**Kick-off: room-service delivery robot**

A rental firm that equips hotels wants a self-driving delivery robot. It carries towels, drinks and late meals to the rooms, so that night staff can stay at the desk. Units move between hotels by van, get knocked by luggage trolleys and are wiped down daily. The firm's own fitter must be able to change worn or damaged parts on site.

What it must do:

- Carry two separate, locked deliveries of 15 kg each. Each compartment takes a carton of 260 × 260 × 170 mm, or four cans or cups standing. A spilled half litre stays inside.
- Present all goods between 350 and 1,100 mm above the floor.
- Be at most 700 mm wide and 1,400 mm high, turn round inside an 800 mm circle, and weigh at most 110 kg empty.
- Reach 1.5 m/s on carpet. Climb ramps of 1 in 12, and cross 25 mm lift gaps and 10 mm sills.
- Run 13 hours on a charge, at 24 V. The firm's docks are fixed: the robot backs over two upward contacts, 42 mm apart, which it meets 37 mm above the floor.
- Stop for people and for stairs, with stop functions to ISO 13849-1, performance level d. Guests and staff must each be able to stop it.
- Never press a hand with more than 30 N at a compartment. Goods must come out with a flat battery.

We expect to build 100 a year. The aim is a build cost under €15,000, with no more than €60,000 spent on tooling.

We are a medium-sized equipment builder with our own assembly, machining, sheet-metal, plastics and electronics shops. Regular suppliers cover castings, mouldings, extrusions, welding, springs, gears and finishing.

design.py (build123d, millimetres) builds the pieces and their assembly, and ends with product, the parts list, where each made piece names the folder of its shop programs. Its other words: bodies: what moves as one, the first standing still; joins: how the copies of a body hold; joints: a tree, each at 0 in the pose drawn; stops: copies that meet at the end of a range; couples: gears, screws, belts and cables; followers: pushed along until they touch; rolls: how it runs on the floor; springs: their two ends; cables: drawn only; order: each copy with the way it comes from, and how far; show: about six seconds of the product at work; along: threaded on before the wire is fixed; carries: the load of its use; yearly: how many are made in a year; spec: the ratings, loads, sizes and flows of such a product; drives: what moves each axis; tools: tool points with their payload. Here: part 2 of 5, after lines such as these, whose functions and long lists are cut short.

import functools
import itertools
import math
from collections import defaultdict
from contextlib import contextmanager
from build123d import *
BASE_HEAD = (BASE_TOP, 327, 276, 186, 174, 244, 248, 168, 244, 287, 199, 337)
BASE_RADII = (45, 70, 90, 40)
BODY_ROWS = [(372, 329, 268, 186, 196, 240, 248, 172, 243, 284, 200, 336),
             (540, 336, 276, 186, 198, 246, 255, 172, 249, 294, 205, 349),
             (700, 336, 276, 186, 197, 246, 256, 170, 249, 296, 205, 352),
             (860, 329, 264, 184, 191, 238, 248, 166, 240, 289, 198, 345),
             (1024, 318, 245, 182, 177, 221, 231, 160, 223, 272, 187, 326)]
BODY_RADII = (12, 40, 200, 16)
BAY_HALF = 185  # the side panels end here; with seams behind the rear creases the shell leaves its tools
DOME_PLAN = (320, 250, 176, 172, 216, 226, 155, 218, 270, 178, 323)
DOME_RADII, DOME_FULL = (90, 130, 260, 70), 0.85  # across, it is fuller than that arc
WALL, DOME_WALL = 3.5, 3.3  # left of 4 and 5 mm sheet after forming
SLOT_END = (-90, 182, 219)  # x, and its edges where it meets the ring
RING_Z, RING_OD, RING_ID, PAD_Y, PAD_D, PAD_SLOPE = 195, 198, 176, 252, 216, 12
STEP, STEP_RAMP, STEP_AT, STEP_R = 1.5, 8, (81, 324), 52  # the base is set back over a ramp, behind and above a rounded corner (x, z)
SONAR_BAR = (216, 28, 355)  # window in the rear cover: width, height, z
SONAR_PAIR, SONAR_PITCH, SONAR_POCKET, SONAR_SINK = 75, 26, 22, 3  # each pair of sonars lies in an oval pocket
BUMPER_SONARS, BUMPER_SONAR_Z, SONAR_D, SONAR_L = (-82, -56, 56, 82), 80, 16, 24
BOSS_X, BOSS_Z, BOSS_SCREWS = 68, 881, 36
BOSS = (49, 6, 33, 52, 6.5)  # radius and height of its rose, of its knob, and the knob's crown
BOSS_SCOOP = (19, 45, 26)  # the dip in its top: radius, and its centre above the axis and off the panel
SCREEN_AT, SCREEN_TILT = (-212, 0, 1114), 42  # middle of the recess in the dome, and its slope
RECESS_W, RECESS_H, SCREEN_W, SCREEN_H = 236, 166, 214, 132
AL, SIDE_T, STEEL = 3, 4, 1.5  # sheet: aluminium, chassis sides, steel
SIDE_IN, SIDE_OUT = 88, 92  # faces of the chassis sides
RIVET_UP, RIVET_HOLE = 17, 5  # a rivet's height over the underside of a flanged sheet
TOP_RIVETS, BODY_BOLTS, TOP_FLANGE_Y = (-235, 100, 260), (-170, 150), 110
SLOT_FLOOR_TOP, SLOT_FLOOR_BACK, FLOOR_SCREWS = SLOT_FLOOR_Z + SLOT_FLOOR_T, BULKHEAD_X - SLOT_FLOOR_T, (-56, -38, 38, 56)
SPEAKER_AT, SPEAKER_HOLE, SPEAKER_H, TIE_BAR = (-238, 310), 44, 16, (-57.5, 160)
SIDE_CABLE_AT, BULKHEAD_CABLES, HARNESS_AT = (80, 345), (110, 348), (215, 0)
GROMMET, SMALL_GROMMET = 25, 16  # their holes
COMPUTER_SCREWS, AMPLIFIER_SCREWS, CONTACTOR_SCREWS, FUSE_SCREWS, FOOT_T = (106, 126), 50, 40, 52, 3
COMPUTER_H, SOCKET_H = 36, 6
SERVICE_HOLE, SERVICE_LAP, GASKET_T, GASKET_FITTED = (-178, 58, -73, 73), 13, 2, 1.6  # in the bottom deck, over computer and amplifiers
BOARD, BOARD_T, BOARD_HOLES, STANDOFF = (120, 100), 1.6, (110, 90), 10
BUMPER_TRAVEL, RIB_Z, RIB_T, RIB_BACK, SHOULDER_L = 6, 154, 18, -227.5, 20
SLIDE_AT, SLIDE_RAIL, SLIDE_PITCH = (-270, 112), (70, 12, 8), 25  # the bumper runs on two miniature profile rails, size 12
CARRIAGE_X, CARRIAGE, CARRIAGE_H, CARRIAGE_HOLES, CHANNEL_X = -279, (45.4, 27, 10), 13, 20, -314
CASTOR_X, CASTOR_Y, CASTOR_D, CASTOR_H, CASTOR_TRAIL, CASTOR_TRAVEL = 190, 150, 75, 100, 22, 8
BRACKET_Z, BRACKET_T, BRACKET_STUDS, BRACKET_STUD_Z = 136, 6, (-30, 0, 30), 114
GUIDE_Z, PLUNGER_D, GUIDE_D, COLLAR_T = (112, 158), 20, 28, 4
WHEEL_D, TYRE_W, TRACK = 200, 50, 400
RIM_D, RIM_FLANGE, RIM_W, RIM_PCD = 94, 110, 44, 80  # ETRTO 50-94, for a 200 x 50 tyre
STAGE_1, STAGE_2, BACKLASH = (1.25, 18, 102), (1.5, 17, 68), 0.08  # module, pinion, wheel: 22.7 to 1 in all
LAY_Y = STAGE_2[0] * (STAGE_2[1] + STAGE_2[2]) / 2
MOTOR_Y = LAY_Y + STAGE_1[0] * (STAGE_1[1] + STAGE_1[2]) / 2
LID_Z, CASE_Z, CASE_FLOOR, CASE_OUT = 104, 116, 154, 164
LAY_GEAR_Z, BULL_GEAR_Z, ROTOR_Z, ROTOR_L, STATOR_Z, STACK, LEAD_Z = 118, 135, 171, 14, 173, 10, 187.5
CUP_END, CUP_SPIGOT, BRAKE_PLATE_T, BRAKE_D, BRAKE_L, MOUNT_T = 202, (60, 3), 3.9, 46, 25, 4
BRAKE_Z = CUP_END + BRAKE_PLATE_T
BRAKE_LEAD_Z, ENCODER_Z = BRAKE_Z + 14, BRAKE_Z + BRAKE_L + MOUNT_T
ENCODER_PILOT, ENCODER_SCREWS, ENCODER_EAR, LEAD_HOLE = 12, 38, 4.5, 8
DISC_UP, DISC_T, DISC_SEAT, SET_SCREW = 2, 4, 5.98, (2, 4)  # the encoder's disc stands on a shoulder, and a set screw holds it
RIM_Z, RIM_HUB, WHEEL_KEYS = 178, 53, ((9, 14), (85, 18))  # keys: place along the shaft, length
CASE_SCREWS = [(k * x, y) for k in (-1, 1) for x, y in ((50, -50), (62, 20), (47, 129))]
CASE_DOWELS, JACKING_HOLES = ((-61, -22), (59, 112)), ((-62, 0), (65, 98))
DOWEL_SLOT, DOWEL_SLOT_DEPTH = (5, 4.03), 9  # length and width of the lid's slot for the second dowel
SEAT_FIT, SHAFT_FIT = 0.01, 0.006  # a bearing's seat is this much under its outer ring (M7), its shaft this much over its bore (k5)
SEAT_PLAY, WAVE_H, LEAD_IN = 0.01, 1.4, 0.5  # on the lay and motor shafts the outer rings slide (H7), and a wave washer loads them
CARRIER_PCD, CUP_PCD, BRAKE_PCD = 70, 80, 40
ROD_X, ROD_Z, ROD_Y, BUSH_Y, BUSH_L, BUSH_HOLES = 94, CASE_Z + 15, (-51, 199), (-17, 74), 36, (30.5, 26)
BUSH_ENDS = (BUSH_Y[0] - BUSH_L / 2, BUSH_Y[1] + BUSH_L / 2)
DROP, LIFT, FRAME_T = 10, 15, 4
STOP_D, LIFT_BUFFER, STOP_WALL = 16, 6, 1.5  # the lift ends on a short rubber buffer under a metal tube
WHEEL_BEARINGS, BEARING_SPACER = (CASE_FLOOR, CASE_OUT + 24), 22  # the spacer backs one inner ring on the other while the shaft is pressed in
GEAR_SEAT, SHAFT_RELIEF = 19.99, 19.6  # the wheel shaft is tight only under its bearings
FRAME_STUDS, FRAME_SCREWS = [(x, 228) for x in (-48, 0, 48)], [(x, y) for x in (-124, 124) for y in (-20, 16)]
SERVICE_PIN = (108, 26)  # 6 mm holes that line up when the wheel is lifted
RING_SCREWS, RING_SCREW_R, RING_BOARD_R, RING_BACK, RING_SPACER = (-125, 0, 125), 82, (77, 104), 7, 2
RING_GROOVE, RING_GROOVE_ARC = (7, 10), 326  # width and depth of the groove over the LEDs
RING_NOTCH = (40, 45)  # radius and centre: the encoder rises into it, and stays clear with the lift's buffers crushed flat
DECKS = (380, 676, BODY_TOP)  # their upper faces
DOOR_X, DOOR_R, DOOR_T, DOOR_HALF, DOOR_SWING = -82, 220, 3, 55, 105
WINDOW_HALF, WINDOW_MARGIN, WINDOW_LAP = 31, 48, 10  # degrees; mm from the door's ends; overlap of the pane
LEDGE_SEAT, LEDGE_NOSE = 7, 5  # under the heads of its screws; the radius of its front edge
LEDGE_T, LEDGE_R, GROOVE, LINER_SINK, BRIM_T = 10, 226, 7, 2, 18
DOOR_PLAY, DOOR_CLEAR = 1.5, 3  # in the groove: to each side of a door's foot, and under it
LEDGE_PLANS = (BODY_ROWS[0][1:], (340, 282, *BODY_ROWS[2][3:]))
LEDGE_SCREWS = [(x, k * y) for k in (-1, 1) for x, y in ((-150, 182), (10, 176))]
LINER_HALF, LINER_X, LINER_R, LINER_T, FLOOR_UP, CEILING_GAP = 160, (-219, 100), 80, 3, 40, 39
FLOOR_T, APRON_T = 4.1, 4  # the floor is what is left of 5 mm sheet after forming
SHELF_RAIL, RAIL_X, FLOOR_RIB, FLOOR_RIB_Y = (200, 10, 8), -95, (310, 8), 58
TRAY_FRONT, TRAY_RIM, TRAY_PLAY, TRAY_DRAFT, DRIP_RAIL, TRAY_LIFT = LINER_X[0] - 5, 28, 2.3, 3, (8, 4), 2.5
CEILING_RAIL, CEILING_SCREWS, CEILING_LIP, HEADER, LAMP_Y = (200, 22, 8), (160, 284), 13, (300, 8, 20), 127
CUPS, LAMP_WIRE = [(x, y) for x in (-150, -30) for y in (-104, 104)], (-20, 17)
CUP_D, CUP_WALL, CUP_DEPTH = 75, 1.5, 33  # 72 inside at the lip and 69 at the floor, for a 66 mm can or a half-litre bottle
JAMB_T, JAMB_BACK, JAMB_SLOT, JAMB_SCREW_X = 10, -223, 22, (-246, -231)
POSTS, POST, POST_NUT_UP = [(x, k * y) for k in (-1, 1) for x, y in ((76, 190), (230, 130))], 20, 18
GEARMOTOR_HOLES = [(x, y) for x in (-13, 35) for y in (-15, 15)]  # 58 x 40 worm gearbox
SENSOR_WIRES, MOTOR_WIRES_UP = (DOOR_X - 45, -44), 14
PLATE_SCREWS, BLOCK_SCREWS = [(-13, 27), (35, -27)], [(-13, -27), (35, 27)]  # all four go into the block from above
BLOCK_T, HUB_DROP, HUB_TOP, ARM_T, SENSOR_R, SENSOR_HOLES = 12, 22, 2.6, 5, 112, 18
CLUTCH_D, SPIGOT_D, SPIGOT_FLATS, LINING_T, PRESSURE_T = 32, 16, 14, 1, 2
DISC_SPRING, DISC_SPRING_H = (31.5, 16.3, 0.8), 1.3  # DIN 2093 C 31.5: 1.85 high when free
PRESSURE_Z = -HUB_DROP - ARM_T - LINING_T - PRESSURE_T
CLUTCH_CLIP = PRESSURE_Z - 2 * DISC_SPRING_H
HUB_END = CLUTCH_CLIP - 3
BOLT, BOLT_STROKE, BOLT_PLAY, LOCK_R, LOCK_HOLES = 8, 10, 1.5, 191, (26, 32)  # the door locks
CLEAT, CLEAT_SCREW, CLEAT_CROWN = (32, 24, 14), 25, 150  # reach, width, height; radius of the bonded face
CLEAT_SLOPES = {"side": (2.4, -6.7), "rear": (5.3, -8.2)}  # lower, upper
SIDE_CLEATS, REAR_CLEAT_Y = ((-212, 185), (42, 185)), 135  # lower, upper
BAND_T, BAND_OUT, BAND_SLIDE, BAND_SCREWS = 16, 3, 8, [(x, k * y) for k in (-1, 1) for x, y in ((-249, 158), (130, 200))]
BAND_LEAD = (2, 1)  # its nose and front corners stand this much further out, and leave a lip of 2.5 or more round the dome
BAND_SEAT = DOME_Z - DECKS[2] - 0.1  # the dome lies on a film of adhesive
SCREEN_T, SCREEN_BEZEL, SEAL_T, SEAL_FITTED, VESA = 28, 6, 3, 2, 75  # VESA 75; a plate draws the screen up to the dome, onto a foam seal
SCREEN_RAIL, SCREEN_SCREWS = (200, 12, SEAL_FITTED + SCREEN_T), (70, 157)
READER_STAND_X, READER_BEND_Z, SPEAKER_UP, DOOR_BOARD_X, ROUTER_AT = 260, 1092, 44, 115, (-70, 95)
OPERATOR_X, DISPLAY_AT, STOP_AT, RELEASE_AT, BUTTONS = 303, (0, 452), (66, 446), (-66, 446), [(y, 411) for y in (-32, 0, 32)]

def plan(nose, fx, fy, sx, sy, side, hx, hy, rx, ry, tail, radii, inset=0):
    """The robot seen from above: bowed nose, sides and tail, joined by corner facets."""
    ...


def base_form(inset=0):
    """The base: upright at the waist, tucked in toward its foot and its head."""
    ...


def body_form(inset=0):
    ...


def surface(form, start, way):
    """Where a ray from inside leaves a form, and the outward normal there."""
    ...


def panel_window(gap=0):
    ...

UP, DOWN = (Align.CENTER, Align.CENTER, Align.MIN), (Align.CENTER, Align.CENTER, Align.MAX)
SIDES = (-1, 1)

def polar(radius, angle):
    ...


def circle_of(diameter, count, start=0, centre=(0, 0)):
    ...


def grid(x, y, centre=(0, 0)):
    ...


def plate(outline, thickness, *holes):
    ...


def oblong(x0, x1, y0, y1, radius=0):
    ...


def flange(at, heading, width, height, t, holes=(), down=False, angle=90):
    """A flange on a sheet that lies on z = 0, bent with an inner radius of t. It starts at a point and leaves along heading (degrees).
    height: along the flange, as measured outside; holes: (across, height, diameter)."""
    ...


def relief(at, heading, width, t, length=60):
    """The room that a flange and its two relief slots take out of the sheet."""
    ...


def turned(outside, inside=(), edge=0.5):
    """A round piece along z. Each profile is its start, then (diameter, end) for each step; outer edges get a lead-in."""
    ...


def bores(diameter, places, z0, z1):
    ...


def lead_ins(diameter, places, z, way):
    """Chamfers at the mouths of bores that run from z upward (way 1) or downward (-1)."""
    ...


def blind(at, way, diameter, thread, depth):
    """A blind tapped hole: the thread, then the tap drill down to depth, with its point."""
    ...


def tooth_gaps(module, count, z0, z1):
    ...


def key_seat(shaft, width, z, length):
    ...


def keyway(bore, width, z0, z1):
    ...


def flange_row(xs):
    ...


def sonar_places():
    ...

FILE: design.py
def make_sonar_bar():
    """Black insert in the rear cover's window, with a rim that is bonded behind the cover."""
    width, height, z = SONAR_BAR
    with BuildPart() as bar:
        for grow, face in ((3, WALL + 0.15), (-0.4, 1)):
            with BuildSketch(Plane.YZ.offset(312)):
                with Locations((0, z)):
                    SlotOverall(width + 2 * grow, height + 2 * grow)
            add(extrude(amount=40, mode=Mode.PRIVATE) & base_form(STEP + face))
        with BuildSketch(Plane.YZ.offset(312)):
            with Locations(*[(k * SONAR_PAIR, z) for k in SIDES]):
                SlotCenterToCenter(SONAR_PITCH, SONAR_POCKET)
        add(extrude(amount=40, mode=Mode.PRIVATE) - base_form(STEP + SONAR_SINK), mode=Mode.SUBTRACT)
        with Locations(*[Plane(p, z_dir=(1, 0, 0)) for p in sonar_places()]):
            Cylinder(SONAR_D / 2 + 0.15, 80, mode=Mode.SUBTRACT)
    return bar.part


# ---------------------------------------------------------------- castors
def make_castor_bracket():
    """Its origin is the castor's axis; -y points to the chassis side."""
    edge = SIDE_OUT + 2 * BRACKET_T - CASTOR_Y
    with BuildSketch() as outline:
        Polygon((-45, edge), (45, edge), (45, edge + 14), (22, 26), (-22, 26), (-45, edge + 14), align=None)
        fillet(outline.vertices().group_by(Axis.Y)[-1], 12)
    with BuildPart() as bracket:
        add(plate(outline.sketch, BRACKET_T, (GUIDE_D + 0.2, [(0, 0)])))
        drop = BRACKET_Z + BRACKET_T - BRACKET_STUD_Z
        add(flange((0, edge), -90, 90, drop + 11, BRACKET_T, [(x, drop, 6.6) for x in BRACKET_STUDS], down=True))
    return bracket.part


def make_castor_guide():
    z0, z1 = (z - BRACKET_Z for z in GUIDE_Z)
    groove = BRACKET_T + 0.1
    return turned([z0, (GUIDE_D, -3), (40, 0), (GUIDE_D, groove), (26.6, groove + 1.6), (GUIDE_D, z1)], [z0, (PLUNGER_D + 0.1, z1)])


def make_castor_plunger():
    top = GUIDE_Z[1] - CASTOR_H
    with BuildPart() as plunger:
        add(turned([0, (44, COLLAR_T), (PLUNGER_D, top), (19, top + 1.3), (PLUNGER_D, top + 5)]))
        add(blind((0, 0, 0), (0, 0, 1), 12, 28, 34), mode=Mode.SUBTRACT)
    return plunger.part


# ---------------------------------------------------------------- drive module
def make_drive_frame():
    t, low, high = FRAME_T, ROD_Y[0] + FRAME_T, ROD_Y[1] - FRAME_T
    with BuildSketch() as outline:
        half = [(132, low), (132, 28), (114, 70), (ROD_X + 18, high), (62, high), (62, 240)]
        Polygon(*half, *[(-x, y) for x, y in half[::-1]], align=None)
        fillet([v for v in outline.vertices() if v.Y == 240 or abs(v.X) == 132], 6)
        add(oblong(-72, 72, -18, 170, 12), mode=Mode.SUBTRACT)
        add(oblong(-36, 36, 150, 211, 12), mode=Mode.SUBTRACT)
    with BuildPart() as frame:
        add(plate(outline.sketch, t, (6.6, FRAME_STUDS), (5.5, FRAME_SCREWS), (6.2, grid(2 * SERVICE_PIN[0], 0, (0, SERVICE_PIN[1] + LIFT)))))
        for k in SIDES:
            for y, heading in ((low, -90), (high, 90)):
                add(flange((k * ROD_X, y), heading, 36, ROD_Z - SIDE_OUT + 13, t, [(0, ROD_Z - SIDE_OUT, 6.6)]))
    return frame.part


def case_outline(wings=False):
    with BuildSketch() as outline:
        half = [(58, -61), (69, -30), (69, 36), (72, 50), (72, 104), (54, 142), (40, 184)]
        Polygon(*half, *[(-x, y) for x, y in half[::-1]], align=None)
        fillet(outline.vertices(), 12)
        if wings:
            add(oblong(-ROD_X - 22, ROD_X + 22, *BUSH_ENDS, 6))
            fillet([v for v in outline.vertices() if 60 < abs(v.X) < 76 and min(abs(v.Y - y) for y in BUSH_ENDS) < 0.01], 7)
    return outline.sketch


def make_gear_case():
    """Open toward the lid at z = 0."""
    deep, floor, shallow = CASE_OUT - CASE_Z, CASE_FLOOR - CASE_Z, 16
    with BuildPart() as case:
        extrude(case_outline(), amount=deep)
        for diameter, y, depth in ((110, 0, floor), (134, LAY_Y, shallow), (44, LAY_Y, floor), (34, MOTOR_Y, shallow),
                                   (22 + SEAT_PLAY, LAY_Y, floor + 6), (17, LAY_Y, floor + 6.5), (52, 0, deep), (30, MOTOR_Y, deep)):
            add(bores(diameter, [(0, y)], 0, depth), mode=Mode.SUBTRACT)
        add(bores(64, [(0, MOTOR_Y)], deep - 2.5, deep), mode=Mode.SUBTRACT)
        add(bores(5, circle_of(CARRIER_PCD, 4, 45), floor, deep), mode=Mode.SUBTRACT)
        add([blind((x, y, 0), (0, 0, 1), 5, 12, 15) for x, y in CASE_SCREWS], mode=Mode.SUBTRACT)
        add([blind((x, y, deep), (0, 0, -1), 4, 10, 13) for x, y in circle_of(CUP_PCD, 4, 45, (0, MOTOR_Y))], mode=Mode.SUBTRACT)
        add(bores(4, CASE_DOWELS, 0, 10), mode=Mode.SUBTRACT)
        add(lead_ins(4, CASE_DOWELS, 0, 1) + lead_ins(22 + SEAT_PLAY, [(0, LAY_Y)], floor, 1), mode=Mode.SUBTRACT)
        add(lead_ins(52, [(0, 0)], deep, -1) + lead_ins(64, [(0, MOTOR_Y)], deep, -1), mode=Mode.SUBTRACT)
    return case.part


def bush_screws():
    return [p for k in SIDES for y in BUSH_Y for p in grid(*BUSH_HOLES, (k * ROD_X, y))]


def dowel_slot():
    """It points at the first dowel, so that it clocks the lid and takes up the scatter of their distance."""
    (x0, y0), (x1, y1) = CASE_DOWELS
    with BuildSketch() as slot:
        with Locations((x1, y1)):
            SlotOverall(*DOWEL_SLOT, rotation=math.degrees(math.atan2(y1 - y0, x1 - x0)))
    return slot.sketch


def make_gear_lid():
    """Closes the case, holds two bearings on their wave washers, and carries the linear bushes on its wings. Two M5 screws jack it off its dowels."""
    t = CASE_Z - LID_Z
    with BuildPart() as lid:
        add(plate(case_outline(True), t, (5.5, CASE_SCREWS + bush_screws()), (4, CASE_DOWELS[:1]), (5, JACKING_HOLES), (6.2, grid(2 * SERVICE_PIN[0], 0, (0, SERVICE_PIN[1])))))
        for diameter, y in ((28, LAY_Y), (26, MOTOR_Y)):
            add(bores(diameter + SEAT_PLAY, [(0, y)], t - 8 - WAVE_H, t) + lead_ins(diameter + SEAT_PLAY, [(0, y)], t, -1), mode=Mode.SUBTRACT)
        add(lead_ins(4, CASE_DOWELS[:1], t, -1), mode=Mode.SUBTRACT)
        extrude(Pos(0, 0, t) * dowel_slot(), amount=-DOWEL_SLOT_DEPTH, mode=Mode.SUBTRACT)
        chamfer(lid.edges(Select.LAST).group_by(Axis.Z)[-1], LEAD_IN)
    return lid.part


def make_wheel_carrier():
    with BuildPart() as carrier:
        add(turned([-10, (51.97, 0), (84, 6), (52, 44)], [-10, (42 - SEAT_FIT, 2), (36, 24), (42 - SEAT_FIT, 44)]))
        add(bores(5.5, circle_of(CARRIER_PCD, 4, 45), 0, 6), mode=Mode.SUBTRACT)
    return carrier.part


def make_bearing_spacer():
    """Its collar keeps it in the middle of the carrier until the shaft comes."""
    return turned([0, (25, 8), (35, 14), (25, BEARING_SPACER)], [0, (20.3, BEARING_SPACER)], 0.3)


def wheel_seats():
    return [(z - BULL_GEAR_Z, z - BULL_GEAR_Z + BEARINGS[6004][2]) for z in WHEEL_BEARINGS]


def make_wheel_shaft():
    """z = 0 is the gear's inner face."""
    end = RIM_Z + RIM_HUB - BULL_GEAR_Z - 0.5
    (a0, a1), (b0, b1) = wheel_seats()
    with BuildPart() as shaft:
        add(turned([-4, (GEAR_SEAT, -1.3), (19, 0), (GEAR_SEAT, a0 - 2), (SHAFT_RELIEF, a0), (20 + SHAFT_FIT, a1), (SHAFT_RELIEF, b0), (20 + SHAFT_FIT, b1), (25, 74), (19.98, end)]))
        add([key_seat(20, 6, *key) for key in WHEEL_KEYS], mode=Mode.SUBTRACT)
        add(blind((0, 0, end), (0, 0, -1), 6, 17, 20), mode=Mode.SUBTRACT)
    return shaft.part


def gear(module, count, width, bore, key, hub, holes):
    with BuildPart() as wheel:
        add(turned([0, (module * (count + 2), width), *hub], [0, (bore, hub[0][1] if hub else width)]))
        add(tooth_gaps(module, count, 0, width), mode=Mode.SUBTRACT)
        add(keyway(bore, key, 0, width + 5), mode=Mode.SUBTRACT)
        add(bores(holes[0], circle_of(holes[1], 6, 30), 0, width), mode=Mode.SUBTRACT)
    return wheel.part


def make_wheel_gear():
    """Its collar backs the bearing's inner ring; the keyway runs right through it."""
    return gear(STAGE_2[0], STAGE_2[2], 16, 20.02, 6, [(25, CASE_FLOOR - BULL_GEAR_Z)], (20, 62))


def make_lay_gear():
    return gear(STAGE_1[0], STAGE_1[2], 12, 16.98, 5, [], (25, 74))


def make_lay_shaft():
    """z = 0 is the lid's face."""
    module, count = STAGE_2[:2]
    with BuildPart() as shaft:
        add(turned([-8, (12 + SHAFT_FIT, 0), (17, 14), (21, 17), (module * (count + 2), 37), (13.5, 38), (10 + SHAFT_FIT, 44)]))
        add(tooth_gaps(module, count, 17, 37), mode=Mode.SUBTRACT)
        add(key_seat(17, 5, 7.5, 12), mode=Mode.SUBTRACT)
    return shaft.part


def make_motor_shaft():
    """z = 0 is the lid's face. Pinion, gap seal, rotor seat, bearing, brake seat and encoder seat follow each other."""
    module, count = STAGE_1[:2]
    rotor, seat = ROTOR_Z - CASE_Z, 10 + SHAFT_FIT
    with BuildPart() as shaft:
        add(turned([-8, (seat, 0), (14, 1), (module * (count + 2), 15), (18, 33), (29.5, rotor - 4), (36, rotor), (32.97, rotor + ROTOR_L), (14, 76), (seat, 85),
                    (6.98, ENCODER_Z + DISC_UP - CASE_Z), (DISC_SEAT, 126)]))
        add(tooth_gaps(module, count, 1, 15), mode=Mode.SUBTRACT)
        add(key_seat(7, 2, 95, 10), mode=Mode.SUBTRACT)
    return shaft.part


def make_motor_cup():
    stack, end = STATOR_Z + STACK - CASE_OUT, CUP_END - CASE_OUT
    with BuildPart() as cup:
        add(turned([-2, (63.94, 0), (90, 5), (68, end - CUP_SPIGOT[1]), (CUP_SPIGOT[0] - 0.04, end)], [-2, (60.05, stack), (58.4, end - 10), (26 + SEAT_PLAY, end - 2), (18, end)]))
        add(bores(4.5, circle_of(CUP_PCD, 4, 45), 0, 5), mode=Mode.SUBTRACT)
        add(bores(3, circle_of(BRAKE_PCD, 3, -90), end - 10, end), mode=Mode.SUBTRACT)
        with Locations(Plane((0, 34, LEAD_Z - CASE_OUT), z_dir=(0, 1, 0))):
            Hole(4, 9)
    return cup.part


def brake_plate(t):
    with BuildSketch() as outline:
        Circle(BRAKE_D / 2 + 2)
    return plate(outline.sketch, t, (16, [(0, 0)]), (3.4, circle_of(BRAKE_PCD, 3, -90)))


def make_brake_plate():
    """The ground steel face that the brake's disc rubs on."""
    return brake_plate(BRAKE_PLATE_T)


def make_encoder_mount():
    """A cap over the brake. It is piloted on the motor cup, and so centres the encoder on the shaft; z = 0 bears on the brake's back."""
    skirt = CUP_END - CUP_SPIGOT[1] + 0.5 - BRAKE_Z - BRAKE_L
    with BuildPart() as mount:
        add(turned([skirt, (CUP_SPIGOT[0] + 4, MOUNT_T)], [skirt, (CUP_SPIGOT[0], 0), (ENCODER_PILOT, MOUNT_T)]))
        add(bores(3.4, circle_of(BRAKE_PCD, 3, -90), 0, MOUNT_T) + bores(3, grid(ENCODER_SCREWS, 0), 0, MOUNT_T), mode=Mode.SUBTRACT)
        with Locations(Plane((0, CUP_SPIGOT[0] / 2 + 2, BRAKE_LEAD_Z - BRAKE_Z - BRAKE_L), z_dir=(0, 1, 0))):
            Hole(LEAD_HOLE / 2, 5)
    return mount.part


def make_wheel_rim():
    """z = 0 is the tyre's inner bead; the loose ring holds the outer one."""
    with BuildPart() as rim:
        add(turned([-AL, (RIM_FLANGE, 0), (RIM_D, RIM_W), (38, RIM_HUB)], [-AL, (82, 31), (20, RIM_HUB)]))
        add(keyway(20, 6, 31, RIM_HUB), mode=Mode.SUBTRACT)
        add(bores(14, circle_of(56, 6, 30), 31, RIM_W), mode=Mode.SUBTRACT)
        add([blind((x, y, RIM_W), (0, 0, -1), 4, 8.3, 10) for x, y in circle_of(RIM_PCD, 6)], mode=Mode.SUBTRACT)
    return rim.part


def make_rim_ring():
    with BuildSketch() as outline:
        Circle(RIM_FLANGE / 2)
    return plate(outline.sketch, AL, (66, [(0, 0)]), (4.5, circle_of(RIM_PCD, 6)))


def rubber_tube(length):
    return turned([0, (STOP_D, length)], [0, (11.6, length)], 0)


def make_lift_stop():
    return rubber_tube(LIFT_BUFFER)


def make_stop_tube():
    return ring(STOP_D, STOP_D - 2 * STOP_WALL, 0, ROD_Y[1] - BUSH_ENDS[1] - LIFT - LIFT_BUFFER)


def make_drop_stop():
    return rubber_tube(BUSH_ENDS[0] - ROD_Y[0] - DROP)


# ---------------------------------------------------------------- light ring: -x points to the nose, z = 0 is the cover's inner face
def ring_sketch(outer, inner, gap=SLOT_END[2] - SLOT_END[1]):
    with BuildSketch() as ring:
        Circle(outer)
        Circle(inner, mode=Mode.SUBTRACT)
        add(oblong(-120, 0, -gap / 2, gap / 2), mode=Mode.SUBTRACT)
        with GridLocations(0, 2 * RING_NOTCH[1], 1, 2):
            Circle(RING_NOTCH[0], mode=Mode.SUBTRACT)
    return ring.sketch


def ring_screws():
    return [polar(RING_SCREW_R, a) for a in RING_SCREWS]


def make_light_ring():
    """Opal acrylic: it glows red or blue with the LEDs behind it, whose light mixes in its groove."""
    with BuildPart() as ring:
        extrude(ring_sketch(RING_OD / 2 + 7, RING_SCREW_R - 6), amount=-RING_BACK)
        extrude(ring_sketch(RING_OD / 2, RING_ID / 2), amount=WALL + 1.5)
        with BuildSketch(Plane.XY.offset(-RING_BACK)):
            with BuildLine(mode=Mode.PRIVATE):
                arc = CenterArc((0, 0), (RING_OD + RING_ID) / 4, -RING_GROOVE_ARC / 2, RING_GROOVE_ARC)
            SlotArc(arc, RING_GROOVE[0])
        extrude(amount=RING_GROOVE[1], dir=(0, 0, 1), mode=Mode.SUBTRACT)
        add(bores(3, ring_screws(), -RING_BACK, 0), mode=Mode.SUBTRACT)
    return ring.part


def make_ring_disc():
    with BuildSketch() as outline:
        Circle(RING_ID / 2 - 0.2)
    return plate(outline.sketch, 4)


def make_slot_end():
    """Shuts the ring's gap from behind, so that no finger reaches the wheel."""
    return plate(oblong(-112, 6 - RING_SCREW_R, -21.5, 21.5, 2), 3)


def ring_board_outline():
    return ring_sketch(RING_BOARD_R[1], RING_BOARD_R[0], 44)


def make_ring_board():
    return plate(ring_board_outline(), BOARD_T, (3.2, ring_screws()))


def board_outline():
    return oblong(-BOARD[0] / 2, BOARD[0] / 2, -BOARD[1] / 2, BOARD[1] / 2, 3)


def make_power_board():
    return plate(board_outline(), BOARD_T, (3.2, grid(*BOARD_HOLES)))


def make_door_board():
    return plate(board_outline(), BOARD_T, (3.2, grid(*BOARD_HOLES)))


# ---------------------------------------------------------------- body frame
@functools.cache
def cleats(upper):
    """Each panel's cleats: (panel, place). A cleat's origin is the middle of its bonded face, and +x points outward."""
    z = DECKS[2] - AL - CLEAT[2] / 2 if upper else DECKS[0] + CLEAT[2] / 2
    rays = [(panel, (x, 0, z), (0, k, 0)) for panel, k in (("left", -1), ("right", 1)) for x in SIDE_CLEATS[upper]]
    rays += [("rear", (0, k * REAR_CLEAT_Y, z), (1, 0, 0)) for k in SIDES]
    found = []
    for panel, start, way in rays:
        point, normal = surface(body_form(WALL), start, way)
        normal = Vector(normal.X, normal.Y).normalized()
        found.append((panel, Plane(point - normal * 0.07, x_dir=normal, z_dir=(0, 0, 1)).location))
    return found


def cleat_screws(upper):
    return [tuple((at * Pos(-CLEAT_SCREW, 0)).position)[:2] for _, at in cleats(upper)]


def cleat(slope):
    reach, width, height = CLEAT
    with BuildPart() as block:
        extrude(oblong(-reach, 10, -width / 2, width / 2, 8), amount=height / 2, both=True)
        with Locations(Rot(0, slope, 0) * Pos(-CLEAT_CROWN, 0)):
            Cylinder(CLEAT_CROWN, 4 * height, rotation=(0, 0, 180), mode=Mode.INTERSECT)
        add(bores(5, [(-CLEAT_SCREW, 0)], -height / 2, height / 2), mode=Mode.SUBTRACT)
    return block.part


def make_lower_side_cleat():
    return cleat(CLEAT_SLOPES["side"][0])


def make_upper_side_cleat():
    return cleat(CLEAT_SLOPES["side"][1])


def make_lower_rear_cleat():
    return cleat(CLEAT_SLOPES["rear"][0])


def make_upper_rear_cleat():
    return cleat(CLEAT_SLOPES["rear"][1])


def about_door(radius, angle):
    """A point round the doors' axis; 0 degrees is the nose, and the doors open toward +90, the left side."""
    x, y = polar(radius, 180 + angle)
    return DOOR_X + x, y


def at_door(places):
    return [(DOOR_X + x, y) for x, y in places]


def lock_place():
    """The bolt shoots along +x, past the shut door's leading edge."""
    angle = DOOR_HALF + math.degrees((BOLT / 2 + BOLT_PLAY) / (DOOR_R - DOOR_T))
    return Pos(*about_door(LOCK_R, angle)) * Rot(0, 0, 180 + angle)


def lock_studs():
    return [tuple((lock_place() * Pos(*p)).position)[:2] for p in grid(*LOCK_HOLES)]


def sensor_places():
    return [Pos(*about_door(SENSOR_R, a)) * Rot(0, 0, a + 90) for a in (0, DOOR_SWING)]


def sensor_screws():
    return [tuple((at * Pos(k * SENSOR_HOLES / 2, 0)).position)[:2] for at in sensor_places() for k in SIDES]


def drive_holes():
    return [(14, [(DOOR_X, 0)]), (9, at_door(GEARMOTOR_HOLES)), (4.5, at_door(PLATE_SCREWS + BLOCK_SCREWS)), (3, sensor_screws()), (4, lock_studs()), (GROMMET, [HARNESS_AT, SENSOR_WIRES])]


def jamb_screws(upper):
    return [(JAMB_SCREW_X[upper], k * (BAY_HALF - JAMB_T / 2)) for k in SIDES]


def service_outline(lap=0):
    x0, x1, y0, y1 = SERVICE_HOLE
    return oblong(x0 - lap, x1 + lap, y0 - lap, y1 + lap, 3 + lap)


def service_screws():
    x0, x1, _, y = SERVICE_HOLE
    middle, out = (x0 + x1) / 2, SERVICE_LAP / 2
    return [(x, k * (y + out)) for x in (x0 + out, middle, x1 - out) for k in SIDES] + [(x0 - out, 0), (x1 + out, 0)]


def make_service_hatch():
    """Lies under the lower bay's floor; computer and amplifiers lift out here."""
    return plate(service_outline(SERVICE_LAP), AL, (4.5, service_screws()))


def make_hatch_gasket():
    """Drawn free."""
    with BuildSketch() as frame:
        add(service_outline(SERVICE_LAP))
        add(service_outline(), mode=Mode.SUBTRACT)
    return plate(frame.sketch, GASKET_T, (4.5, service_screws()))


def make_bottom_deck():
    with BuildSketch() as outline:
        add(plan(*BODY_ROWS[0][1:], BODY_RADII, WALL + 1))
        add(plan(*BASE_HEAD[1:], BASE_RADII, WALL + STEP + 0.5), mode=Mode.INTERSECT)
        add(service_outline(), mode=Mode.SUBTRACT)
    return plate(outline.sketch, AL, (5.5, POSTS), (4.5, jamb_screws(0) + cleat_screws(0)), (5.4, LEDGE_SCREWS + service_screws()),
                 (8.7, flange_row(BODY_BOLTS)), (12, flange_row(TOP_RIVETS)), (GROMMET, [HARNESS_AT]))

def make_middle_deck():
    with BuildSketch() as outline:
        add(plan(*BODY_ROWS[2][1:], BODY_RADII, WALL + 2))
        for k in SIDES:
            add(oblong(-300, JAMB_BACK - JAMB_SLOT + 2.5, k * (BAY_HALF - JAMB_T - 0.5), k * 260), mode=Mode.SUBTRACT)
            add(oblong(165, 300, k * 35, k * 95, 15), mode=Mode.SUBTRACT)
    with BuildPart() as deck:
        add(plate(outline.sketch, AL, (5.4, LEDGE_SCREWS), *drive_holes()))
        for x, y in POSTS:
            k = math.copysign(1, y)
            start = (x, y - k * (POST / 2 + 2 * AL))
            add(relief(start, k * 90, POST, AL, 130), mode=Mode.SUBTRACT)
            add(flange(start, k * 90, POST, POST_NUT_UP + 9, AL, [(0, POST_NUT_UP, 5.5)]))
    return deck.part


def top_outline(inset):
    return plan(*BODY_ROWS[-1][1:], BODY_RADII, inset)


def stand_screws():
    return grid(0, 40, (READER_STAND_X + RIVET_UP, 0))


def make_top_deck():
    """The dome's two rear screws hook into keyholes."""
    with BuildSketch() as outline:
        add(top_outline(WALL))
        with Locations(*[(x - BAND_SLIDE / 2, y) for x, y in BAND_SCREWS[1::2]]):
            SlotCenterToCenter(BAND_SLIDE, 4.4, mode=Mode.SUBTRACT)
    return plate(outline.sketch, AL, (5.5, POSTS), (4.5, jamb_screws(1) + cleat_screws(1) + BAND_SCREWS[::2] + grid(60, 0, ROUTER_AT)), (5.4, stand_screws()),
                 (8.4, [(x - BAND_SLIDE, y) for x, y in BAND_SCREWS[1::2]]), (4.2, grid(*BOARD_HOLES, (DOOR_BOARD_X, 0))), *drive_holes())


def post_section():
    """20 x 20 profile, slot 6."""
    with BuildSketch() as section:
        RectangleRounded(POST, POST, 1)
        with PolarLocations(0, 4):
            Polygon((11, -3.1), (11, 3.1), (8.2, 3.1), (8.2, 5.5), (6.6, 5.5), (3.9, 2.8), (3.9, -2.8), (6.6, -5.5), (8.2, -5.5), (8.2, -3.1), align=None, mode=Mode.SUBTRACT)
        Circle(2.1, mode=Mode.SUBTRACT)
    return section.sketch


POST_L = DECKS[2] - AL - DECKS[0]


def make_post():
    with BuildPart() as post:
        extrude(post_section(), amount=POST_L)
        add(bores(5, [(0, 0)], 0, 16) + bores(5, [(0, 0)], POST_L - 16, POST_L), mode=Mode.SUBTRACT)
    return post.part


def jamb_outline():
    """x along the robot, y up. Its front edge follows the side panel's; the slot carries the middle deck."""
    z0, z1 = DECKS[0], DECKS[2] - AL
    edge = [(round(surface(body_form(), (0, BAY_HALF, z), (-1, 0, 0))[0].X, 1), z) for z in (z0 + (z1 - z0) * k / 4 for k in range(5))]
    with BuildSketch() as outline:
        with BuildLine():
            Spline(*edge)
            Polyline(edge[-1], (JAMB_BACK, z1), (JAMB_BACK, z0), edge[0])
        make_face()
        add(oblong(JAMB_BACK - JAMB_SLOT, JAMB_BACK + 1, DECKS[1] - AL, DECKS[1] + 0.3), mode=Mode.SUBTRACT)
    return outline.sketch


def make_jamb():
    with BuildPart() as jamb:
        extrude(jamb_outline(), amount=JAMB_T / 2, both=True)
        for x, z, way in zip(JAMB_SCREW_X, (DECKS[0], DECKS[2] - AL), (1, -1)):
            add(blind((x, z, 0), (0, way, 0), 4, 11, 14), mode=Mode.SUBTRACT)
    return jamb.part


def make_rim_band():
    """The band between body and dome; the dome is bonded into its recess, and the heads of the deck's screws lie in slots under it."""
    with BuildSketch() as opening:
        add(plan(*DOME_PLAN, DOME_RADII, 12))
        for x, y in BAND_SCREWS:
            with Locations(Pos(x, y) * Rot(0, 0, math.copysign(90 if x > 0 else 135, y)) * Pos(60, 0)):
                SlotCenterToCenter(120, 20, mode=Mode.SUBTRACT)
    _, nose, corner, *rest = BODY_ROWS[-1]
    with BuildPart() as band:
        extrude(plan(nose + BAND_LEAD[0], corner + BAND_LEAD[1], *rest, BODY_RADII, -BAND_OUT), amount=BAND_T, dir=(0, 0, 1))
        fillet(band.edges().group_by(Axis.Z)[0] + band.edges().group_by(Axis.Z)[-1], BAND_OUT)
        extrude(Pos(0, 0, BAND_SEAT) * plan(*DOME_PLAN, DOME_RADII, -0.5), amount=BAND_T, dir=(0, 0, 1), mode=Mode.SUBTRACT)
        extrude(opening.sketch, amount=BAND_T, dir=(0, 0, 1), mode=Mode.SUBTRACT)
        add(bores(5, BAND_SCREWS, 0, 10), mode=Mode.SUBTRACT)
        with BuildSketch():
            with Locations(*[(x + BAND_SLIDE / 2, y) for x, y in jamb_screws(1) + cleat_screws(1)]):
                SlotCenterToCenter(BAND_SLIDE, 9)
        extrude(amount=3, mode=Mode.SUBTRACT)
    return band.part


def make_brim():
    with BuildSketch() as outline:
        add(top_outline(-BAND_OUT + 1))
        add(oblong(-400, JAMB_BACK - 6, JAMB_T + 0.2 - BAY_HALF, BAY_HALF - JAMB_T - 0.2), mode=Mode.INTERSECT)
        with Locations((DOOR_X, 0)):
            Circle(DOOR_R + 2, mode=Mode.SUBTRACT)
    with BuildPart() as brim:
        add(plate(outline.sketch, BRIM_T, (4.5, BAND_SCREWS[::2])))
        extrude(Pos(0, 0, BRIM_T - AL) * top_outline(WALL - 0.4), amount=AL, dir=(0, 0, 1), mode=Mode.SUBTRACT)
    return brim.part


# ---------------------------------------------------------------- bays: z = 0 is the deck that a bay stands on
def bay_height(bay):
    return DECKS[bay + 1] - AL - DECKS[bay]


def liner_outline(inset=0, front=LINER_X[0]):
    with BuildSketch() as outline:
        add(oblong(front, LINER_X[1] - inset, inset - LINER_HALF, LINER_HALF - inset))
        fillet(outline.vertices().group_by(Axis.X)[-1], LINER_R - inset)
    return outline.sketch


def ledge(bay):
    """The ledge in front of a bay runs on under it, with the door's groove and the liner's seat."""
    half = BAY_HALF - JAMB_T - 0.2
    with BuildSketch() as outline:
        add(plan(*LEDGE_PLANS[bay], BODY_RADII))
        add(oblong(-400, DOOR_X, -half, half), mode=Mode.INTERSECT)
        with Locations((DOOR_X, 0)):
            Circle(LEDGE_R)
        for k in SIDES:
            add(oblong(-300, JAMB_BACK + 2, k * half, k * 260), mode=Mode.SUBTRACT)
        add(Pos(-5, 0) * oblong(LINER_X[0] + 20, LINER_X[1] - 20, 14 - LINER_HALF, LINER_HALF - 14, LINER_R - 50), mode=Mode.SUBTRACT)
    with BuildPart() as piece:
        add(plate(outline.sketch, LEDGE_T, (4.5, LEDGE_SCREWS)))
        fillet(piece.edges().group_by(Axis.Z)[-1].sort_by(Axis.X)[0], LEDGE_NOSE)
        with BuildSketch(Plane.XY.offset(LEDGE_T)):
            with BuildLine() as track:
                CenterArc((DOOR_X, 0), DOOR_R - DOOR_T / 2, 180 - DOOR_HALF - 1, 2 * DOOR_HALF + DOOR_SWING + 2)
            SlotArc(track.edges()[0], DOOR_T + 2 * DOOR_PLAY)
        extrude(amount=-GROOVE, mode=Mode.SUBTRACT)
        with BuildSketch(Plane.XY.offset(LEDGE_T)) as seat:
            add(liner_outline(-0.3, LINER_X[0] - 2))
            fillet(seat.vertices().group_by(Axis.X)[0], 1.6)
        extrude(amount=-LINER_SINK, mode=Mode.SUBTRACT)
        add(bores(9, LEDGE_SCREWS, LEDGE_SEAT, LEDGE_T), mode=Mode.SUBTRACT)
    return piece.part


def make_lower_ledge():
    return ledge(0)


def make_upper_ledge():
    return ledge(1)


LINER_Z = LEDGE_T - LINER_SINK


def ceiling_z(bay):
    return bay_height(bay) - CEILING_GAP - LINER_T


def liner_height(bay):
    return bay_height(bay) - CEILING_GAP + CEILING_RAIL[2] - LINER_Z


def liner(bay):
    with BuildPart() as wall:
        with BuildSketch():
            add(liner_outline())
            add(liner_outline(LINER_T), mode=Mode.SUBTRACT)
        extrude(amount=liner_height(bay))
        with Locations(Plane((LAMP_WIRE[0], LINER_HALF, ceiling_z(bay) - LINER_Z - LAMP_WIRE[1]), z_dir=(0, 1, 0))):
            Hole(3, 10)
        if bay:
            with Locations(Plane((LINER_X[1], 0, MOTOR_WIRES_UP), z_dir=(1, 0, 0))):
                Hole(7, 10)
    return wall.part


def make_lower_liner():
    return liner(0)


def make_upper_liner():
    return liner(1)


def tray_form(inset=0):
    """The floor's outer form (inset 0) and its inner one, running on above the rim."""
    with BuildPart() as form:
        with BuildSketch(Plane.XY.offset(inset)) as outline:
            add(liner_outline(LINER_T + TRAY_PLAY + inset, TRAY_FRONT + inset))
            fillet(outline.vertices().group_by(Axis.X)[0], 12 - inset)
        extrude(amount=3 * TRAY_RIM - inset, dir=(0, 0, 1), taper=-TRAY_DRAFT)
        fillet(form.edges().group_by(Axis.Z)[0], FLOOR_T + 1 - inset)
    return form.part


def cup_holes():
    with BuildSketch() as holes:
        with Locations(*CUPS):
            Circle(CUP_D / 2 + 0.2)
    return holes.sketch


def make_bay_floor():
    """A watertight tray that holds 2.6 l, and half a litre when the robot brakes on a ramp. It stands over the door motor or the service hatch, and slides out forward to be washed."""
    with BuildPart() as floor:
        add(tray_form())
        add(tray_form(FLOOR_T), mode=Mode.SUBTRACT)
        split(bisect_by=Plane.XY.offset(FLOOR_T + TRAY_RIM), keep=Keep.BOTTOM)
        extrude(cup_holes(), amount=FLOOR_T, mode=Mode.SUBTRACT)
    return floor.part


def make_floor_rib():
    """Runs the floor's whole length, and stands on the ledge at both ends."""
    with BuildPart() as rib:
        Box(*FLOOR_RIB, FLOOR_UP - LINER_Z, align=UP)
    return rib.part


def make_floor_apron():
    with BuildPart() as apron:
        Box(2 * (LINER_HALF - LINER_T) - 1, APRON_T, FLOOR_UP - LINER_Z, align=UP)
    return apron.part


def make_drip_rail():
    """Bonded round the liner, it leads what runs down the walls over the floor's rim."""
    with BuildSketch() as outline:
        add(liner_outline(LINER_T))
        add(liner_outline(LINER_T + DRIP_RAIL[0]), mode=Mode.SUBTRACT)
    return plate(outline.sketch, DRIP_RAIL[1])


def ceiling_screws():
    return grid(*CEILING_SCREWS, (RAIL_X, 0))


def make_bay_ceiling():
    """Screwed up from inside the bay, it comes out to reach the door's arm, lock and sensors. Its front edge is turned up."""
    start, inset = LINER_X[0] + 2 * LINER_T, LINER_T + 0.3
    with BuildPart() as ceiling:
        add(plate(liner_outline(inset, start), LINER_T, (4.5, ceiling_screws())))
        add(flange((start, 0), 180, 2 * (LINER_HALF - inset), CEILING_LIP, LINER_T))
    return ceiling.part


def make_ceiling_rail():
    """y = 0 is its bonded face."""
    length, width, height = CEILING_RAIL
    return plate(oblong(-length / 2, length / 2, -width, 0), height, (5, grid(CEILING_SCREWS[0], 0, (0, CEILING_SCREWS[1] / 2 - LINER_HALF + LINER_T))))


def make_bay_header():
    """Hangs from the deck over the ceiling's lip, and leaves only a slot for the door's arm."""
    with BuildPart() as header:
        Box(*HEADER, align=UP)
    return header.part


def make_shelf_rail():
    with BuildPart() as rail:
        Box(*SHELF_RAIL)
    return rail.part


DOOR_Z = LEDGE_T - GROOVE + DOOR_CLEAR


def door_height(bay):
    return bay_height(bay) - 3 - DOOR_Z


def curved(radius, half, z0, z1, t=DOOR_T):
    """Part of a cylinder round z, half degrees to each side of -x."""
    with BuildPart() as sheet:
        with BuildSketch(Plane.XZ.rotated((0, 0, 180 - half))):
            add(oblong(radius - t, radius, z0, z1))
        revolve(axis=Axis.Z, revolution_arc=2 * half)
    return sheet.part


def window_span(bay):
    return WINDOW_MARGIN, door_height(bay) - WINDOW_MARGIN - 8


def door(bay):
    with BuildPart() as leaf:
        add(curved(DOOR_R, DOOR_HALF, 0, door_height(bay)))
        opening = curved(DOOR_R + 1, WINDOW_HALF, *window_span(bay), DOOR_T + 2)
        add(opening.solid().fillet(12, opening.edges().group_by(SortBy.LENGTH)[0]), mode=Mode.SUBTRACT)
    return leaf.part


def make_lower_door():
    return door(0)


def make_upper_door():
    return door(1)


PANE_R = DOOR_R - DOOR_T - 0.1
PANE_HALF = WINDOW_HALF + math.degrees(WINDOW_LAP / PANE_R)


def pane(bay):
    z0, z1 = window_span(bay)
    return curved(PANE_R, PANE_HALF, z0 - WINDOW_LAP, z1 + WINDOW_LAP)


def make_lower_pane():
    return pane(0)


def make_upper_pane():
    return pane(1)


def make_door_arm():
    """Three spokes from the hub to the arc that the door is bonded to."""
    with BuildSketch() as outline:
        with BuildLine() as arc:
            CenterArc((0, 0), PANE_R - 10, 180 - DOOR_HALF + 4, 2 * DOOR_HALF - 8)
        SlotArc(arc.edges()[0], 20)
        Circle(26)
        for angle in (-42, 0, 42):
            with Locations(Rot(0, 0, angle) * Pos(-102, 0)):
                Rectangle(204, 24)
    return plate(outline.sketch, ARM_T, (SPIGOT_D, [(0, 0)]))


def shaft_section(play=0):
    """The gearmotor's 8 mm shaft with its flat."""
    with BuildSketch() as section:
        Circle(4 + play)
        add(oblong(3 + play, 5, -5, 5), mode=Mode.SUBTRACT)
    return section.sketch


def hub_blank():
    spigot, seat = SPIGOT_D - 0.1, 15 + SHAFT_FIT
    return turned([HUB_END, (spigot, CLUTCH_CLIP - 1), (15.2, CLUTCH_CLIP + 0.1), (spigot, LINING_T - HUB_DROP), (CLUTCH_D, 5 - HUB_DROP), (19, -10), (seat, -3), (14.3, -1.9), (seat, -0.4), (12, HUB_TOP)])


def make_door_hub():
    """z = 0 is the underside of the deck. The door's arm turns on its spigot, and two flats there drive the pressure plate."""
    with BuildPart() as hub:
        add(hub_blank())
        extrude(shaft_section(0.03), amount=-HUB_END, both=True, mode=Mode.SUBTRACT)
        with BuildSketch(Plane.XY.offset(HUB_END)):
            Circle(SPIGOT_D)
            Rectangle(2 * SPIGOT_D, SPIGOT_FLATS, mode=Mode.SUBTRACT)
        extrude(amount=PRESSURE_Z + PRESSURE_T + LINING_T - HUB_END, mode=Mode.SUBTRACT)
    return hub.part


def make_pressure_plate():
    with BuildSketch() as hole:
        Circle(SPIGOT_D / 2 + 0.1)
        Rectangle(2 * SPIGOT_D, SPIGOT_FLATS + 0.3, mode=Mode.INTERSECT)
    with BuildPart() as disc:
        Cylinder(CLUTCH_D / 2, PRESSURE_T, align=UP)
        extrude(hole.sketch, amount=PRESSURE_T, mode=Mode.SUBTRACT)
    return disc.part


def make_door_block():
    with BuildPart() as block:
        add(plate(oblong(-21, 43, -35, 35, 8), BLOCK_T, (24, [(0, 0)]), (4, PLATE_SCREWS + BLOCK_SCREWS)))
        add(bores(28 - SEAT_FIT, [(0, 0)], 2, BLOCK_T) + lead_ins(28 - SEAT_FIT, [(0, 0)], BLOCK_T, -1), mode=Mode.SUBTRACT)
    return block.part


def make_motor_plate():
    """The gearmotor lifts out on it, while the block and the door stay."""
    return plate(oblong(-23, 45, -36, 36, 8), AL, (14, [(0, 0)]), (4.5, GEARMOTOR_HOLES + PLATE_SCREWS), (9, BLOCK_SCREWS))


# ---------------------------------------------------------------- fittings of body and dome
def make_boss():
    rose, rose_t, knob, high, crown = BOSS
    with BuildPart() as boss:
        with BuildSketch(Plane.XZ) as section:
            with BuildLine():
                Polyline((0, high), (0, 0), (rose, 0), (rose, rose_t), (knob, rose_t), (knob, high - crown))
                TangentArc((0, high), (knob, high - crown), tangent=(1, 0))
            make_face()
            for corner, radius in (((rose, rose_t), 4), ((knob, rose_t), 3), ((knob, high - crown), 8)):
                fillet(section.vertices().sort_by_distance(corner)[0], radius)
        revolve(axis=Axis.Z)
        with Locations(Plane((0, *BOSS_SCOOP[1:]), z_dir=(1, 0, 0))):
            Cylinder(BOSS_SCOOP[0], 100, mode=Mode.SUBTRACT)
        add([blind((x, y, 0), (0, 0, 1), 6, 15, 18) for x, y in grid(BOSS_SCREWS, 0)], mode=Mode.SUBTRACT)
    return boss.part


def make_operator_housing():
    """A tray behind the rear panel's window, which sinks the display and the service buttons below the skin."""
    with BuildPart() as housing:
        extrude(Pos(OPERATOR_X, 0, 0) * panel_window(5), amount=50, dir=(1, 0, 0))
        add(body_form(WALL + 0.15), mode=Mode.INTERSECT)
        extrude(Pos(OPERATOR_X + 3, 0, 0) * panel_window(0.5), amount=50, dir=(1, 0, 0), mode=Mode.SUBTRACT)
        with BuildSketch(Plane.YZ.offset(OPERATOR_X)):
            with Locations(DISPLAY_AT):
                Rectangle(76.6, 50.6)
            with Locations(STOP_AT):
                Circle(8.15)
            with Locations(RELEASE_AT):
                Circle(9.65)
            with Locations(*BUTTONS):
                Circle(6.15)
        extrude(amount=3, mode=Mode.SUBTRACT)
    return housing.part


def screen_outline(lap=0):
    return oblong(-SCREEN_W / 2 - lap, SCREEN_W / 2 + lap, -SCREEN_H / 2 - lap, SCREEN_H / 2 + lap, 3)


def make_screen_seal():
    """Closed-cell foam, drawn free."""
    with BuildSketch() as frame:
        add(screen_outline(SCREEN_BEZEL))
        add(screen_outline(), mode=Mode.SUBTRACT)
    return plate(frame.sketch, SEAL_T)


def make_screen_rail():
    """Bonded inside the dome, above and below the window; its height sets the squeeze of the seal. z = 0 takes the plate."""
    with BuildPart() as rail:
        Box(*SCREEN_RAIL, align=UP)
        for x, y in grid(SCREEN_SCREWS[0], 0):
            with Locations((x, y)):
                Cylinder(2.5, 10, align=UP, mode=Mode.SUBTRACT)
            with Locations((x, y, 10)):
                Cone(2.5, 0, 1.5, align=UP, mode=Mode.SUBTRACT)
    return rail.part


def make_screen_plate():
    half = SCREEN_SCREWS[1] / 2 + 8
    return plate(oblong(-50, 50, -half, half, 6), AL, (4.5, grid(VESA, VESA) + grid(*SCREEN_SCREWS)))


def make_reader_stand():
    """x runs down; the foot turns to the rear, the head leans forward under the dark panel."""
    height = READER_BEND_Z - DECKS[2]
    with BuildPart() as stand:
        add(plate(oblong(-height, -2 * AL, -36, 36), AL, (SPEAKER_HOLE, [(-SPEAKER_UP, 0)])))
        add(flange((-2 * AL, 0), 0, 72, RIVET_UP + 9, AL, [(k * 20, RIVET_UP, 4.5) for k in SIDES]))
        add(flange((-height, 0), 180, 72, 92, AL, down=True, angle=SCREEN_TILT))
    return stand.part


# ---------------------------------------------------------------- bought parts, to their makers' sizes
CAP_HEADS, BUTTON_HEADS = {2: 3.8, 3: 5.5, 4: 7, 5: 8.5, 6: 10}, {3: 5.7, 4: 7.6, 5: 9.5, 6: 10.5}
HEX_KEYS = {2: 1.5, 3: 2.5, 4: 3, 5: 4, 6: 5}
BEARINGS = {6000: (10, 26, 8), 6001: (12, 28, 8), 6004: (20, 42, 12), 6900: (10, 22, 6), 6902: (15, 28, 7)}
WAVE_BORES = {6000: 21.4, 6001: 23}


def ring(outer, inner, z0, z1):
    return turned([z0, (outer, z1)], [z0, (inner, z1)], 0)


def make_screw(d, length, button=False):
    high = 0.55 * d if button else d
    with BuildPart() as screw:
        Cylinder((BUTTON_HEADS if button else CAP_HEADS)[d] / 2, high, align=UP)
        fillet(screw.edges().sort_by(Axis.Z)[-1], 0.8 * high if button else 0.1 * d)
        Cylinder(d / 2, length, align=DOWN)
        with BuildSketch(Plane.XY.offset(high)):
            RegularPolygon(HEX_KEYS[d] / 2 * (0.8 if button else 1), 6, major_radius=False)
        extrude(amount=-0.55 * high, mode=Mode.SUBTRACT)
    return screw.part


def make_set_screw(d, length):
    with BuildPart() as screw:
        Cylinder(d / 2, length, align=DOWN)
        chamfer(screw.edges().sort_by(Axis.Z)[0], d / 8)
        with BuildSketch():
            RegularPolygon(0.45 * d / 2, 6, major_radius=False)
        extrude(amount=-1.5, mode=Mode.SUBTRACT)
    return screw.part


def make_shoulder_screw():
    with BuildPart() as screw:
        add(turned([-SHOULDER_L - 9.5, (5, -SHOULDER_L), (6, 0), (10, 4.5)], edge=0.3))
        with BuildSketch(Plane.XY.offset(4.5)):
            RegularPolygon(1.5, 6, major_radius=False)
        extrude(amount=-2.5, mode=Mode.SUBTRACT)
    return screw.part


def make_nut(d, flats, height):
    with BuildPart() as nut:
        with BuildSketch():
            RegularPolygon(flats / 2, 6, major_radius=False)
            Circle(d / 2, mode=Mode.SUBTRACT)
        extrude(amount=height)
    return nut.part


def make_clinch_nut(d, shank, body, height):
    return turned([-0.9, (shank, 0), (body, height)], [-0.9, (d, height)], 0)


def make_pin(d, length):
    return turned([0, (d, length)], edge=0.1 * d)


def make_rivet(grip):
    return turned([-grip - 4.5, (7, -grip), (4.8, 0), (9.5, 1.6)], [-grip - 4.5, (2.9, 1.6)], 0.4)


def make_bearing(number, outer):
    bore, outside, width = BEARINGS[number]
    race = bore + 0.32 * (outside - bore)
    return ring(outside, race + 0.6, 0, width) if outer else ring(race, bore, 0, width)


def make_wave_washer(number):
    """Three waves, drawn at their working height."""
    outer, t = BEARINGS[number][1] - 0.4, 0.3
    rise = (WAVE_H - t) / 2
    waved = lambda radius: Edge.make_spline([(*polar(radius, a), rise * (1 + math.cos(math.radians(3 * a)))) for a in range(0, 360, 10)], periodic=True)
    with BuildPart() as washer:
        extrude(Face.make_surface_from_curves(waved(WAVE_BORES[number] / 2), waved(outer / 2)), amount=t, dir=(0, 0, 1))
    return washer.part


def make_disc_spring():
    """Drawn at its working height; the bore is at z = 0."""
    outer, inner, t = DISC_SPRING
    with BuildPart() as disc:
        with BuildSketch(Plane.XZ):
            Polygon((inner / 2, 0), (outer / 2, DISC_SPRING_H - t), (outer / 2, DISC_SPRING_H), (inner / 2, t), align=None)
        revolve(axis=Axis.Z)
    return disc.part


def make_key(width, length):
    with BuildPart() as key:
        with BuildSketch():
            SlotOverall(length, width)
        extrude(amount=width)
    return key.part


def make_circlip(groove, outer, t):
    with BuildPart() as clip:
        with BuildSketch():
            Circle(outer / 2)
            Circle(groove / 2, mode=Mode.SUBTRACT)
            add(oblong(0, outer, -1, 1), mode=Mode.SUBTRACT)
        extrude(amount=t)
    return clip.part


def make_spring(outer, wire, length):
    return ring(outer, outer - 2 * wire, 0, length)


# The drive springs are light: the castors keep 57 % of the weight, so that they stay down when the brakes close.
DRIVE_SPRING = (23, 2, ROD_Y[1] - BUSH_ENDS[1])  # outer diameter, wire, fitted length
CASTOR_SPRING = (40, 4, BRACKET_Z - 3 - CASTOR_H - COLLAR_T)
BUMPER_SPRING = (7, 0.8, SLOT_FLOOR_BACK - RIB_BACK)


def make_drive_spring():
    return make_spring(*DRIVE_SPRING)


def make_castor_spring():
    return make_spring(*CASTOR_SPRING)


def make_bumper_spring():
    return make_spring(*BUMPER_SPRING)


def make_guide_rod():
    length = ROD_Y[1] - ROD_Y[0]
    with BuildPart() as rod:
        add(turned([0, (12, length)]))
        add(bores(6, [(0, 0)], 0, 15) + bores(6, [(0, 0)], length - 15, length), mode=Mode.SUBTRACT)
    return rod.part


def make_linear_bush():
    with BuildPart() as bush:
        with BuildSketch(Plane.XZ):
            add(oblong(-21, 21, 0, 24))
            add(oblong(-13, 13, 0, 28))
            with Locations((0, 15)):
                Circle(6.02, mode=Mode.SUBTRACT)
        extrude(amount=BUSH_L / 2, both=True)
        add(bores(5, grid(*BUSH_HOLES), 0, 12) + bores(4.3, grid(*BUSH_HOLES), 0, 24), mode=Mode.SUBTRACT)
    return bush.part


def make_slide_rail():
    with BuildPart() as rail:
        Box(*SLIDE_RAIL, align=UP)
        add(bores(4, [(n * SLIDE_PITCH, 0) for n in (-1, 0, 1)], 0, SLIDE_RAIL[2]), mode=Mode.SUBTRACT)
    return rail.part


def make_slide_carriage():
    """z = 0 is the rail's seat."""
    with BuildPart() as carriage:
        with Locations((0, 0, CARRIAGE_H)):
            Box(*CARRIAGE, align=DOWN)
        Box(CARRIAGE[0], SLIDE_RAIL[1] + 0.06, SLIDE_RAIL[2] + 0.03, align=UP, mode=Mode.SUBTRACT)
        add(bores(3, grid(CARRIAGE_HOLES, CARRIAGE_HOLES), CARRIAGE_H - 4.5, CARRIAGE_H), mode=Mode.SUBTRACT)
    return carriage.part


def make_tyre():
    """Drawn free: it is stretched 1 onto the rim, and its bead is squeezed 1 from each side."""
    with BuildPart() as tyre:
        with BuildSketch(Plane.XZ) as section:
            add(oblong(RIM_D / 2 - 0.5, WHEEL_D / 2, -TYRE_W / 2, TYRE_W / 2))
            fillet(section.vertices().group_by(Axis.X)[-1], 18)
            for k in SIDES:
                add(oblong(0, RIM_FLANGE / 2 + 0.5, k * (RIM_W / 2 + 1), k * TYRE_W), mode=Mode.SUBTRACT)
        revolve(axis=Axis.Z)
    return tyre.part


def make_stator():
    return turned([-4.5, (56.4, 0), (60, STACK), (56.4, STACK + 7)], [-4.5, (45.6, 0), (43, STACK), (45.6, STACK + 7)], 0)


def make_brake_body():
    with BuildPart() as body:
        add(turned([0, (BRAKE_D, BRAKE_L)], [0, (34, 4.2), (13, BRAKE_L)], 0))
        add(bores(3.2, circle_of(BRAKE_PCD, 3, -90), 0, BRAKE_L), mode=Mode.SUBTRACT)
    return body.part


def make_brake_disc():
    with BuildPart() as disc:
        add(turned([0.1, (33, 4.1), (12, 10.1)], [0.1, (7, 10.1)], 0))
        add(keyway(7, 2, 0, 11), mode=Mode.SUBTRACT)
    return disc.part


def hollowed(body, diameter, z0, z1):
    with BuildPart() as hollow:
        add(body)
        add(bores(diameter, [(0, 0)], z0, z1), mode=Mode.SUBTRACT)
    return hollow.part


def make_encoder_case():
    """A centring spigot below z = 0, two ears, and a hole for the set screw's key."""
    with BuildSketch() as ears:
        SlotOverall(ENCODER_SCREWS + 7, 7)
    with BuildPart() as case:
        add(turned([-1.5, (ENCODER_PILOT - 0.04, 0), (30, 8)], edge=0.3))
        add(plate(ears.sketch, ENCODER_EAR, (3.2, grid(ENCODER_SCREWS, 0))))
        with Locations(Plane((0, 15, DISC_UP + DISC_T / 2), z_dir=(0, 1, 0))):
            Hole(1.5, 4)
    return hollowed(hollowed(case.part, 26, 1, 7.3), 8, -1.5, 1)


def make_encoder_disc():
    with BuildPart() as disc:
        add(ring(24, 6, 0, DISC_T))
        with Locations(Plane((0, 12, DISC_T / 2), z_dir=(0, 1, 0))):
            CounterBoreHole(SET_SCREW[0] / 2, 1.2, 4, 12)
    return disc.part


def make_castor_head():
    return turned([-9.9, (17, -7.9), (12, -5), (44, 0), (12, 25)], edge=0.6)


def make_castor_fork():
    axle = (CASTOR_TRAIL, CASTOR_D / 2 - CASTOR_H)
    with BuildPart() as fork:
        with BuildSketch(Plane.XY.offset(-7.7)):
            Circle(22)
            Rectangle(31, 34)
            Circle(6.1, mode=Mode.SUBTRACT)
        extrude(amount=2.5)
        for k in SIDES:
            with BuildSketch(Plane.XZ.offset(k * 15.75)):
                add(oblong(-15.5, 15.5, -7.7, -5.2))
                with Locations(axle):
                    Circle(10)
                make_hull()
            extrude(amount=1.25, both=True)
        with Locations(Location((axle[0], 0, axle[1]), (90, 0, 0))):
            add(turned([-20, (13, -16), (8, 16), (13, 20)]))
    return fork.part


def make_castor_wheel():
    with BuildPart() as wheel:
        add(turned([-14.3, (20, -12.5), (CASTOR_D, 12.5), (20, 14.3)], [-14.3, (8.1, 14.3)], 0))
        fillet(wheel.edges().filter_by(GeomType.CIRCLE).group_by(SortBy.RADIUS)[-1], 8)
    return wheel.part


def unit(size, screws=(), d=4, sockets=(), fins=0, feet=()):
    """A boxed unit that stands on z = 0, with tapped holes underneath or feet that are screwed down from above, and sockets (x, y, length, width) on top."""
    with BuildPart() as case:
        Box(*size, align=UP)
        fillet(case.edges().filter_by(Axis.Z), 3)
        if fins:
            with Locations((0, 0, size[2])), GridLocations(0, size[1] / (fins + 1), 1, fins):
                Box(size[0] - 50, 4, 8, align=DOWN, mode=Mode.SUBTRACT)
        for x, y, length, width in sockets:
            with Locations((x, y, size[2])):
                Box(length, width, SOCKET_H, align=UP)
        if screws:
            add(bores(d, screws, 0, 8), mode=Mode.SUBTRACT)
        if feet:
            add(bores(4.5, feet, 0, FOOT_T) + bores(9, feet, FOOT_T, size[2]), mode=Mode.SUBTRACT)
    return case.part
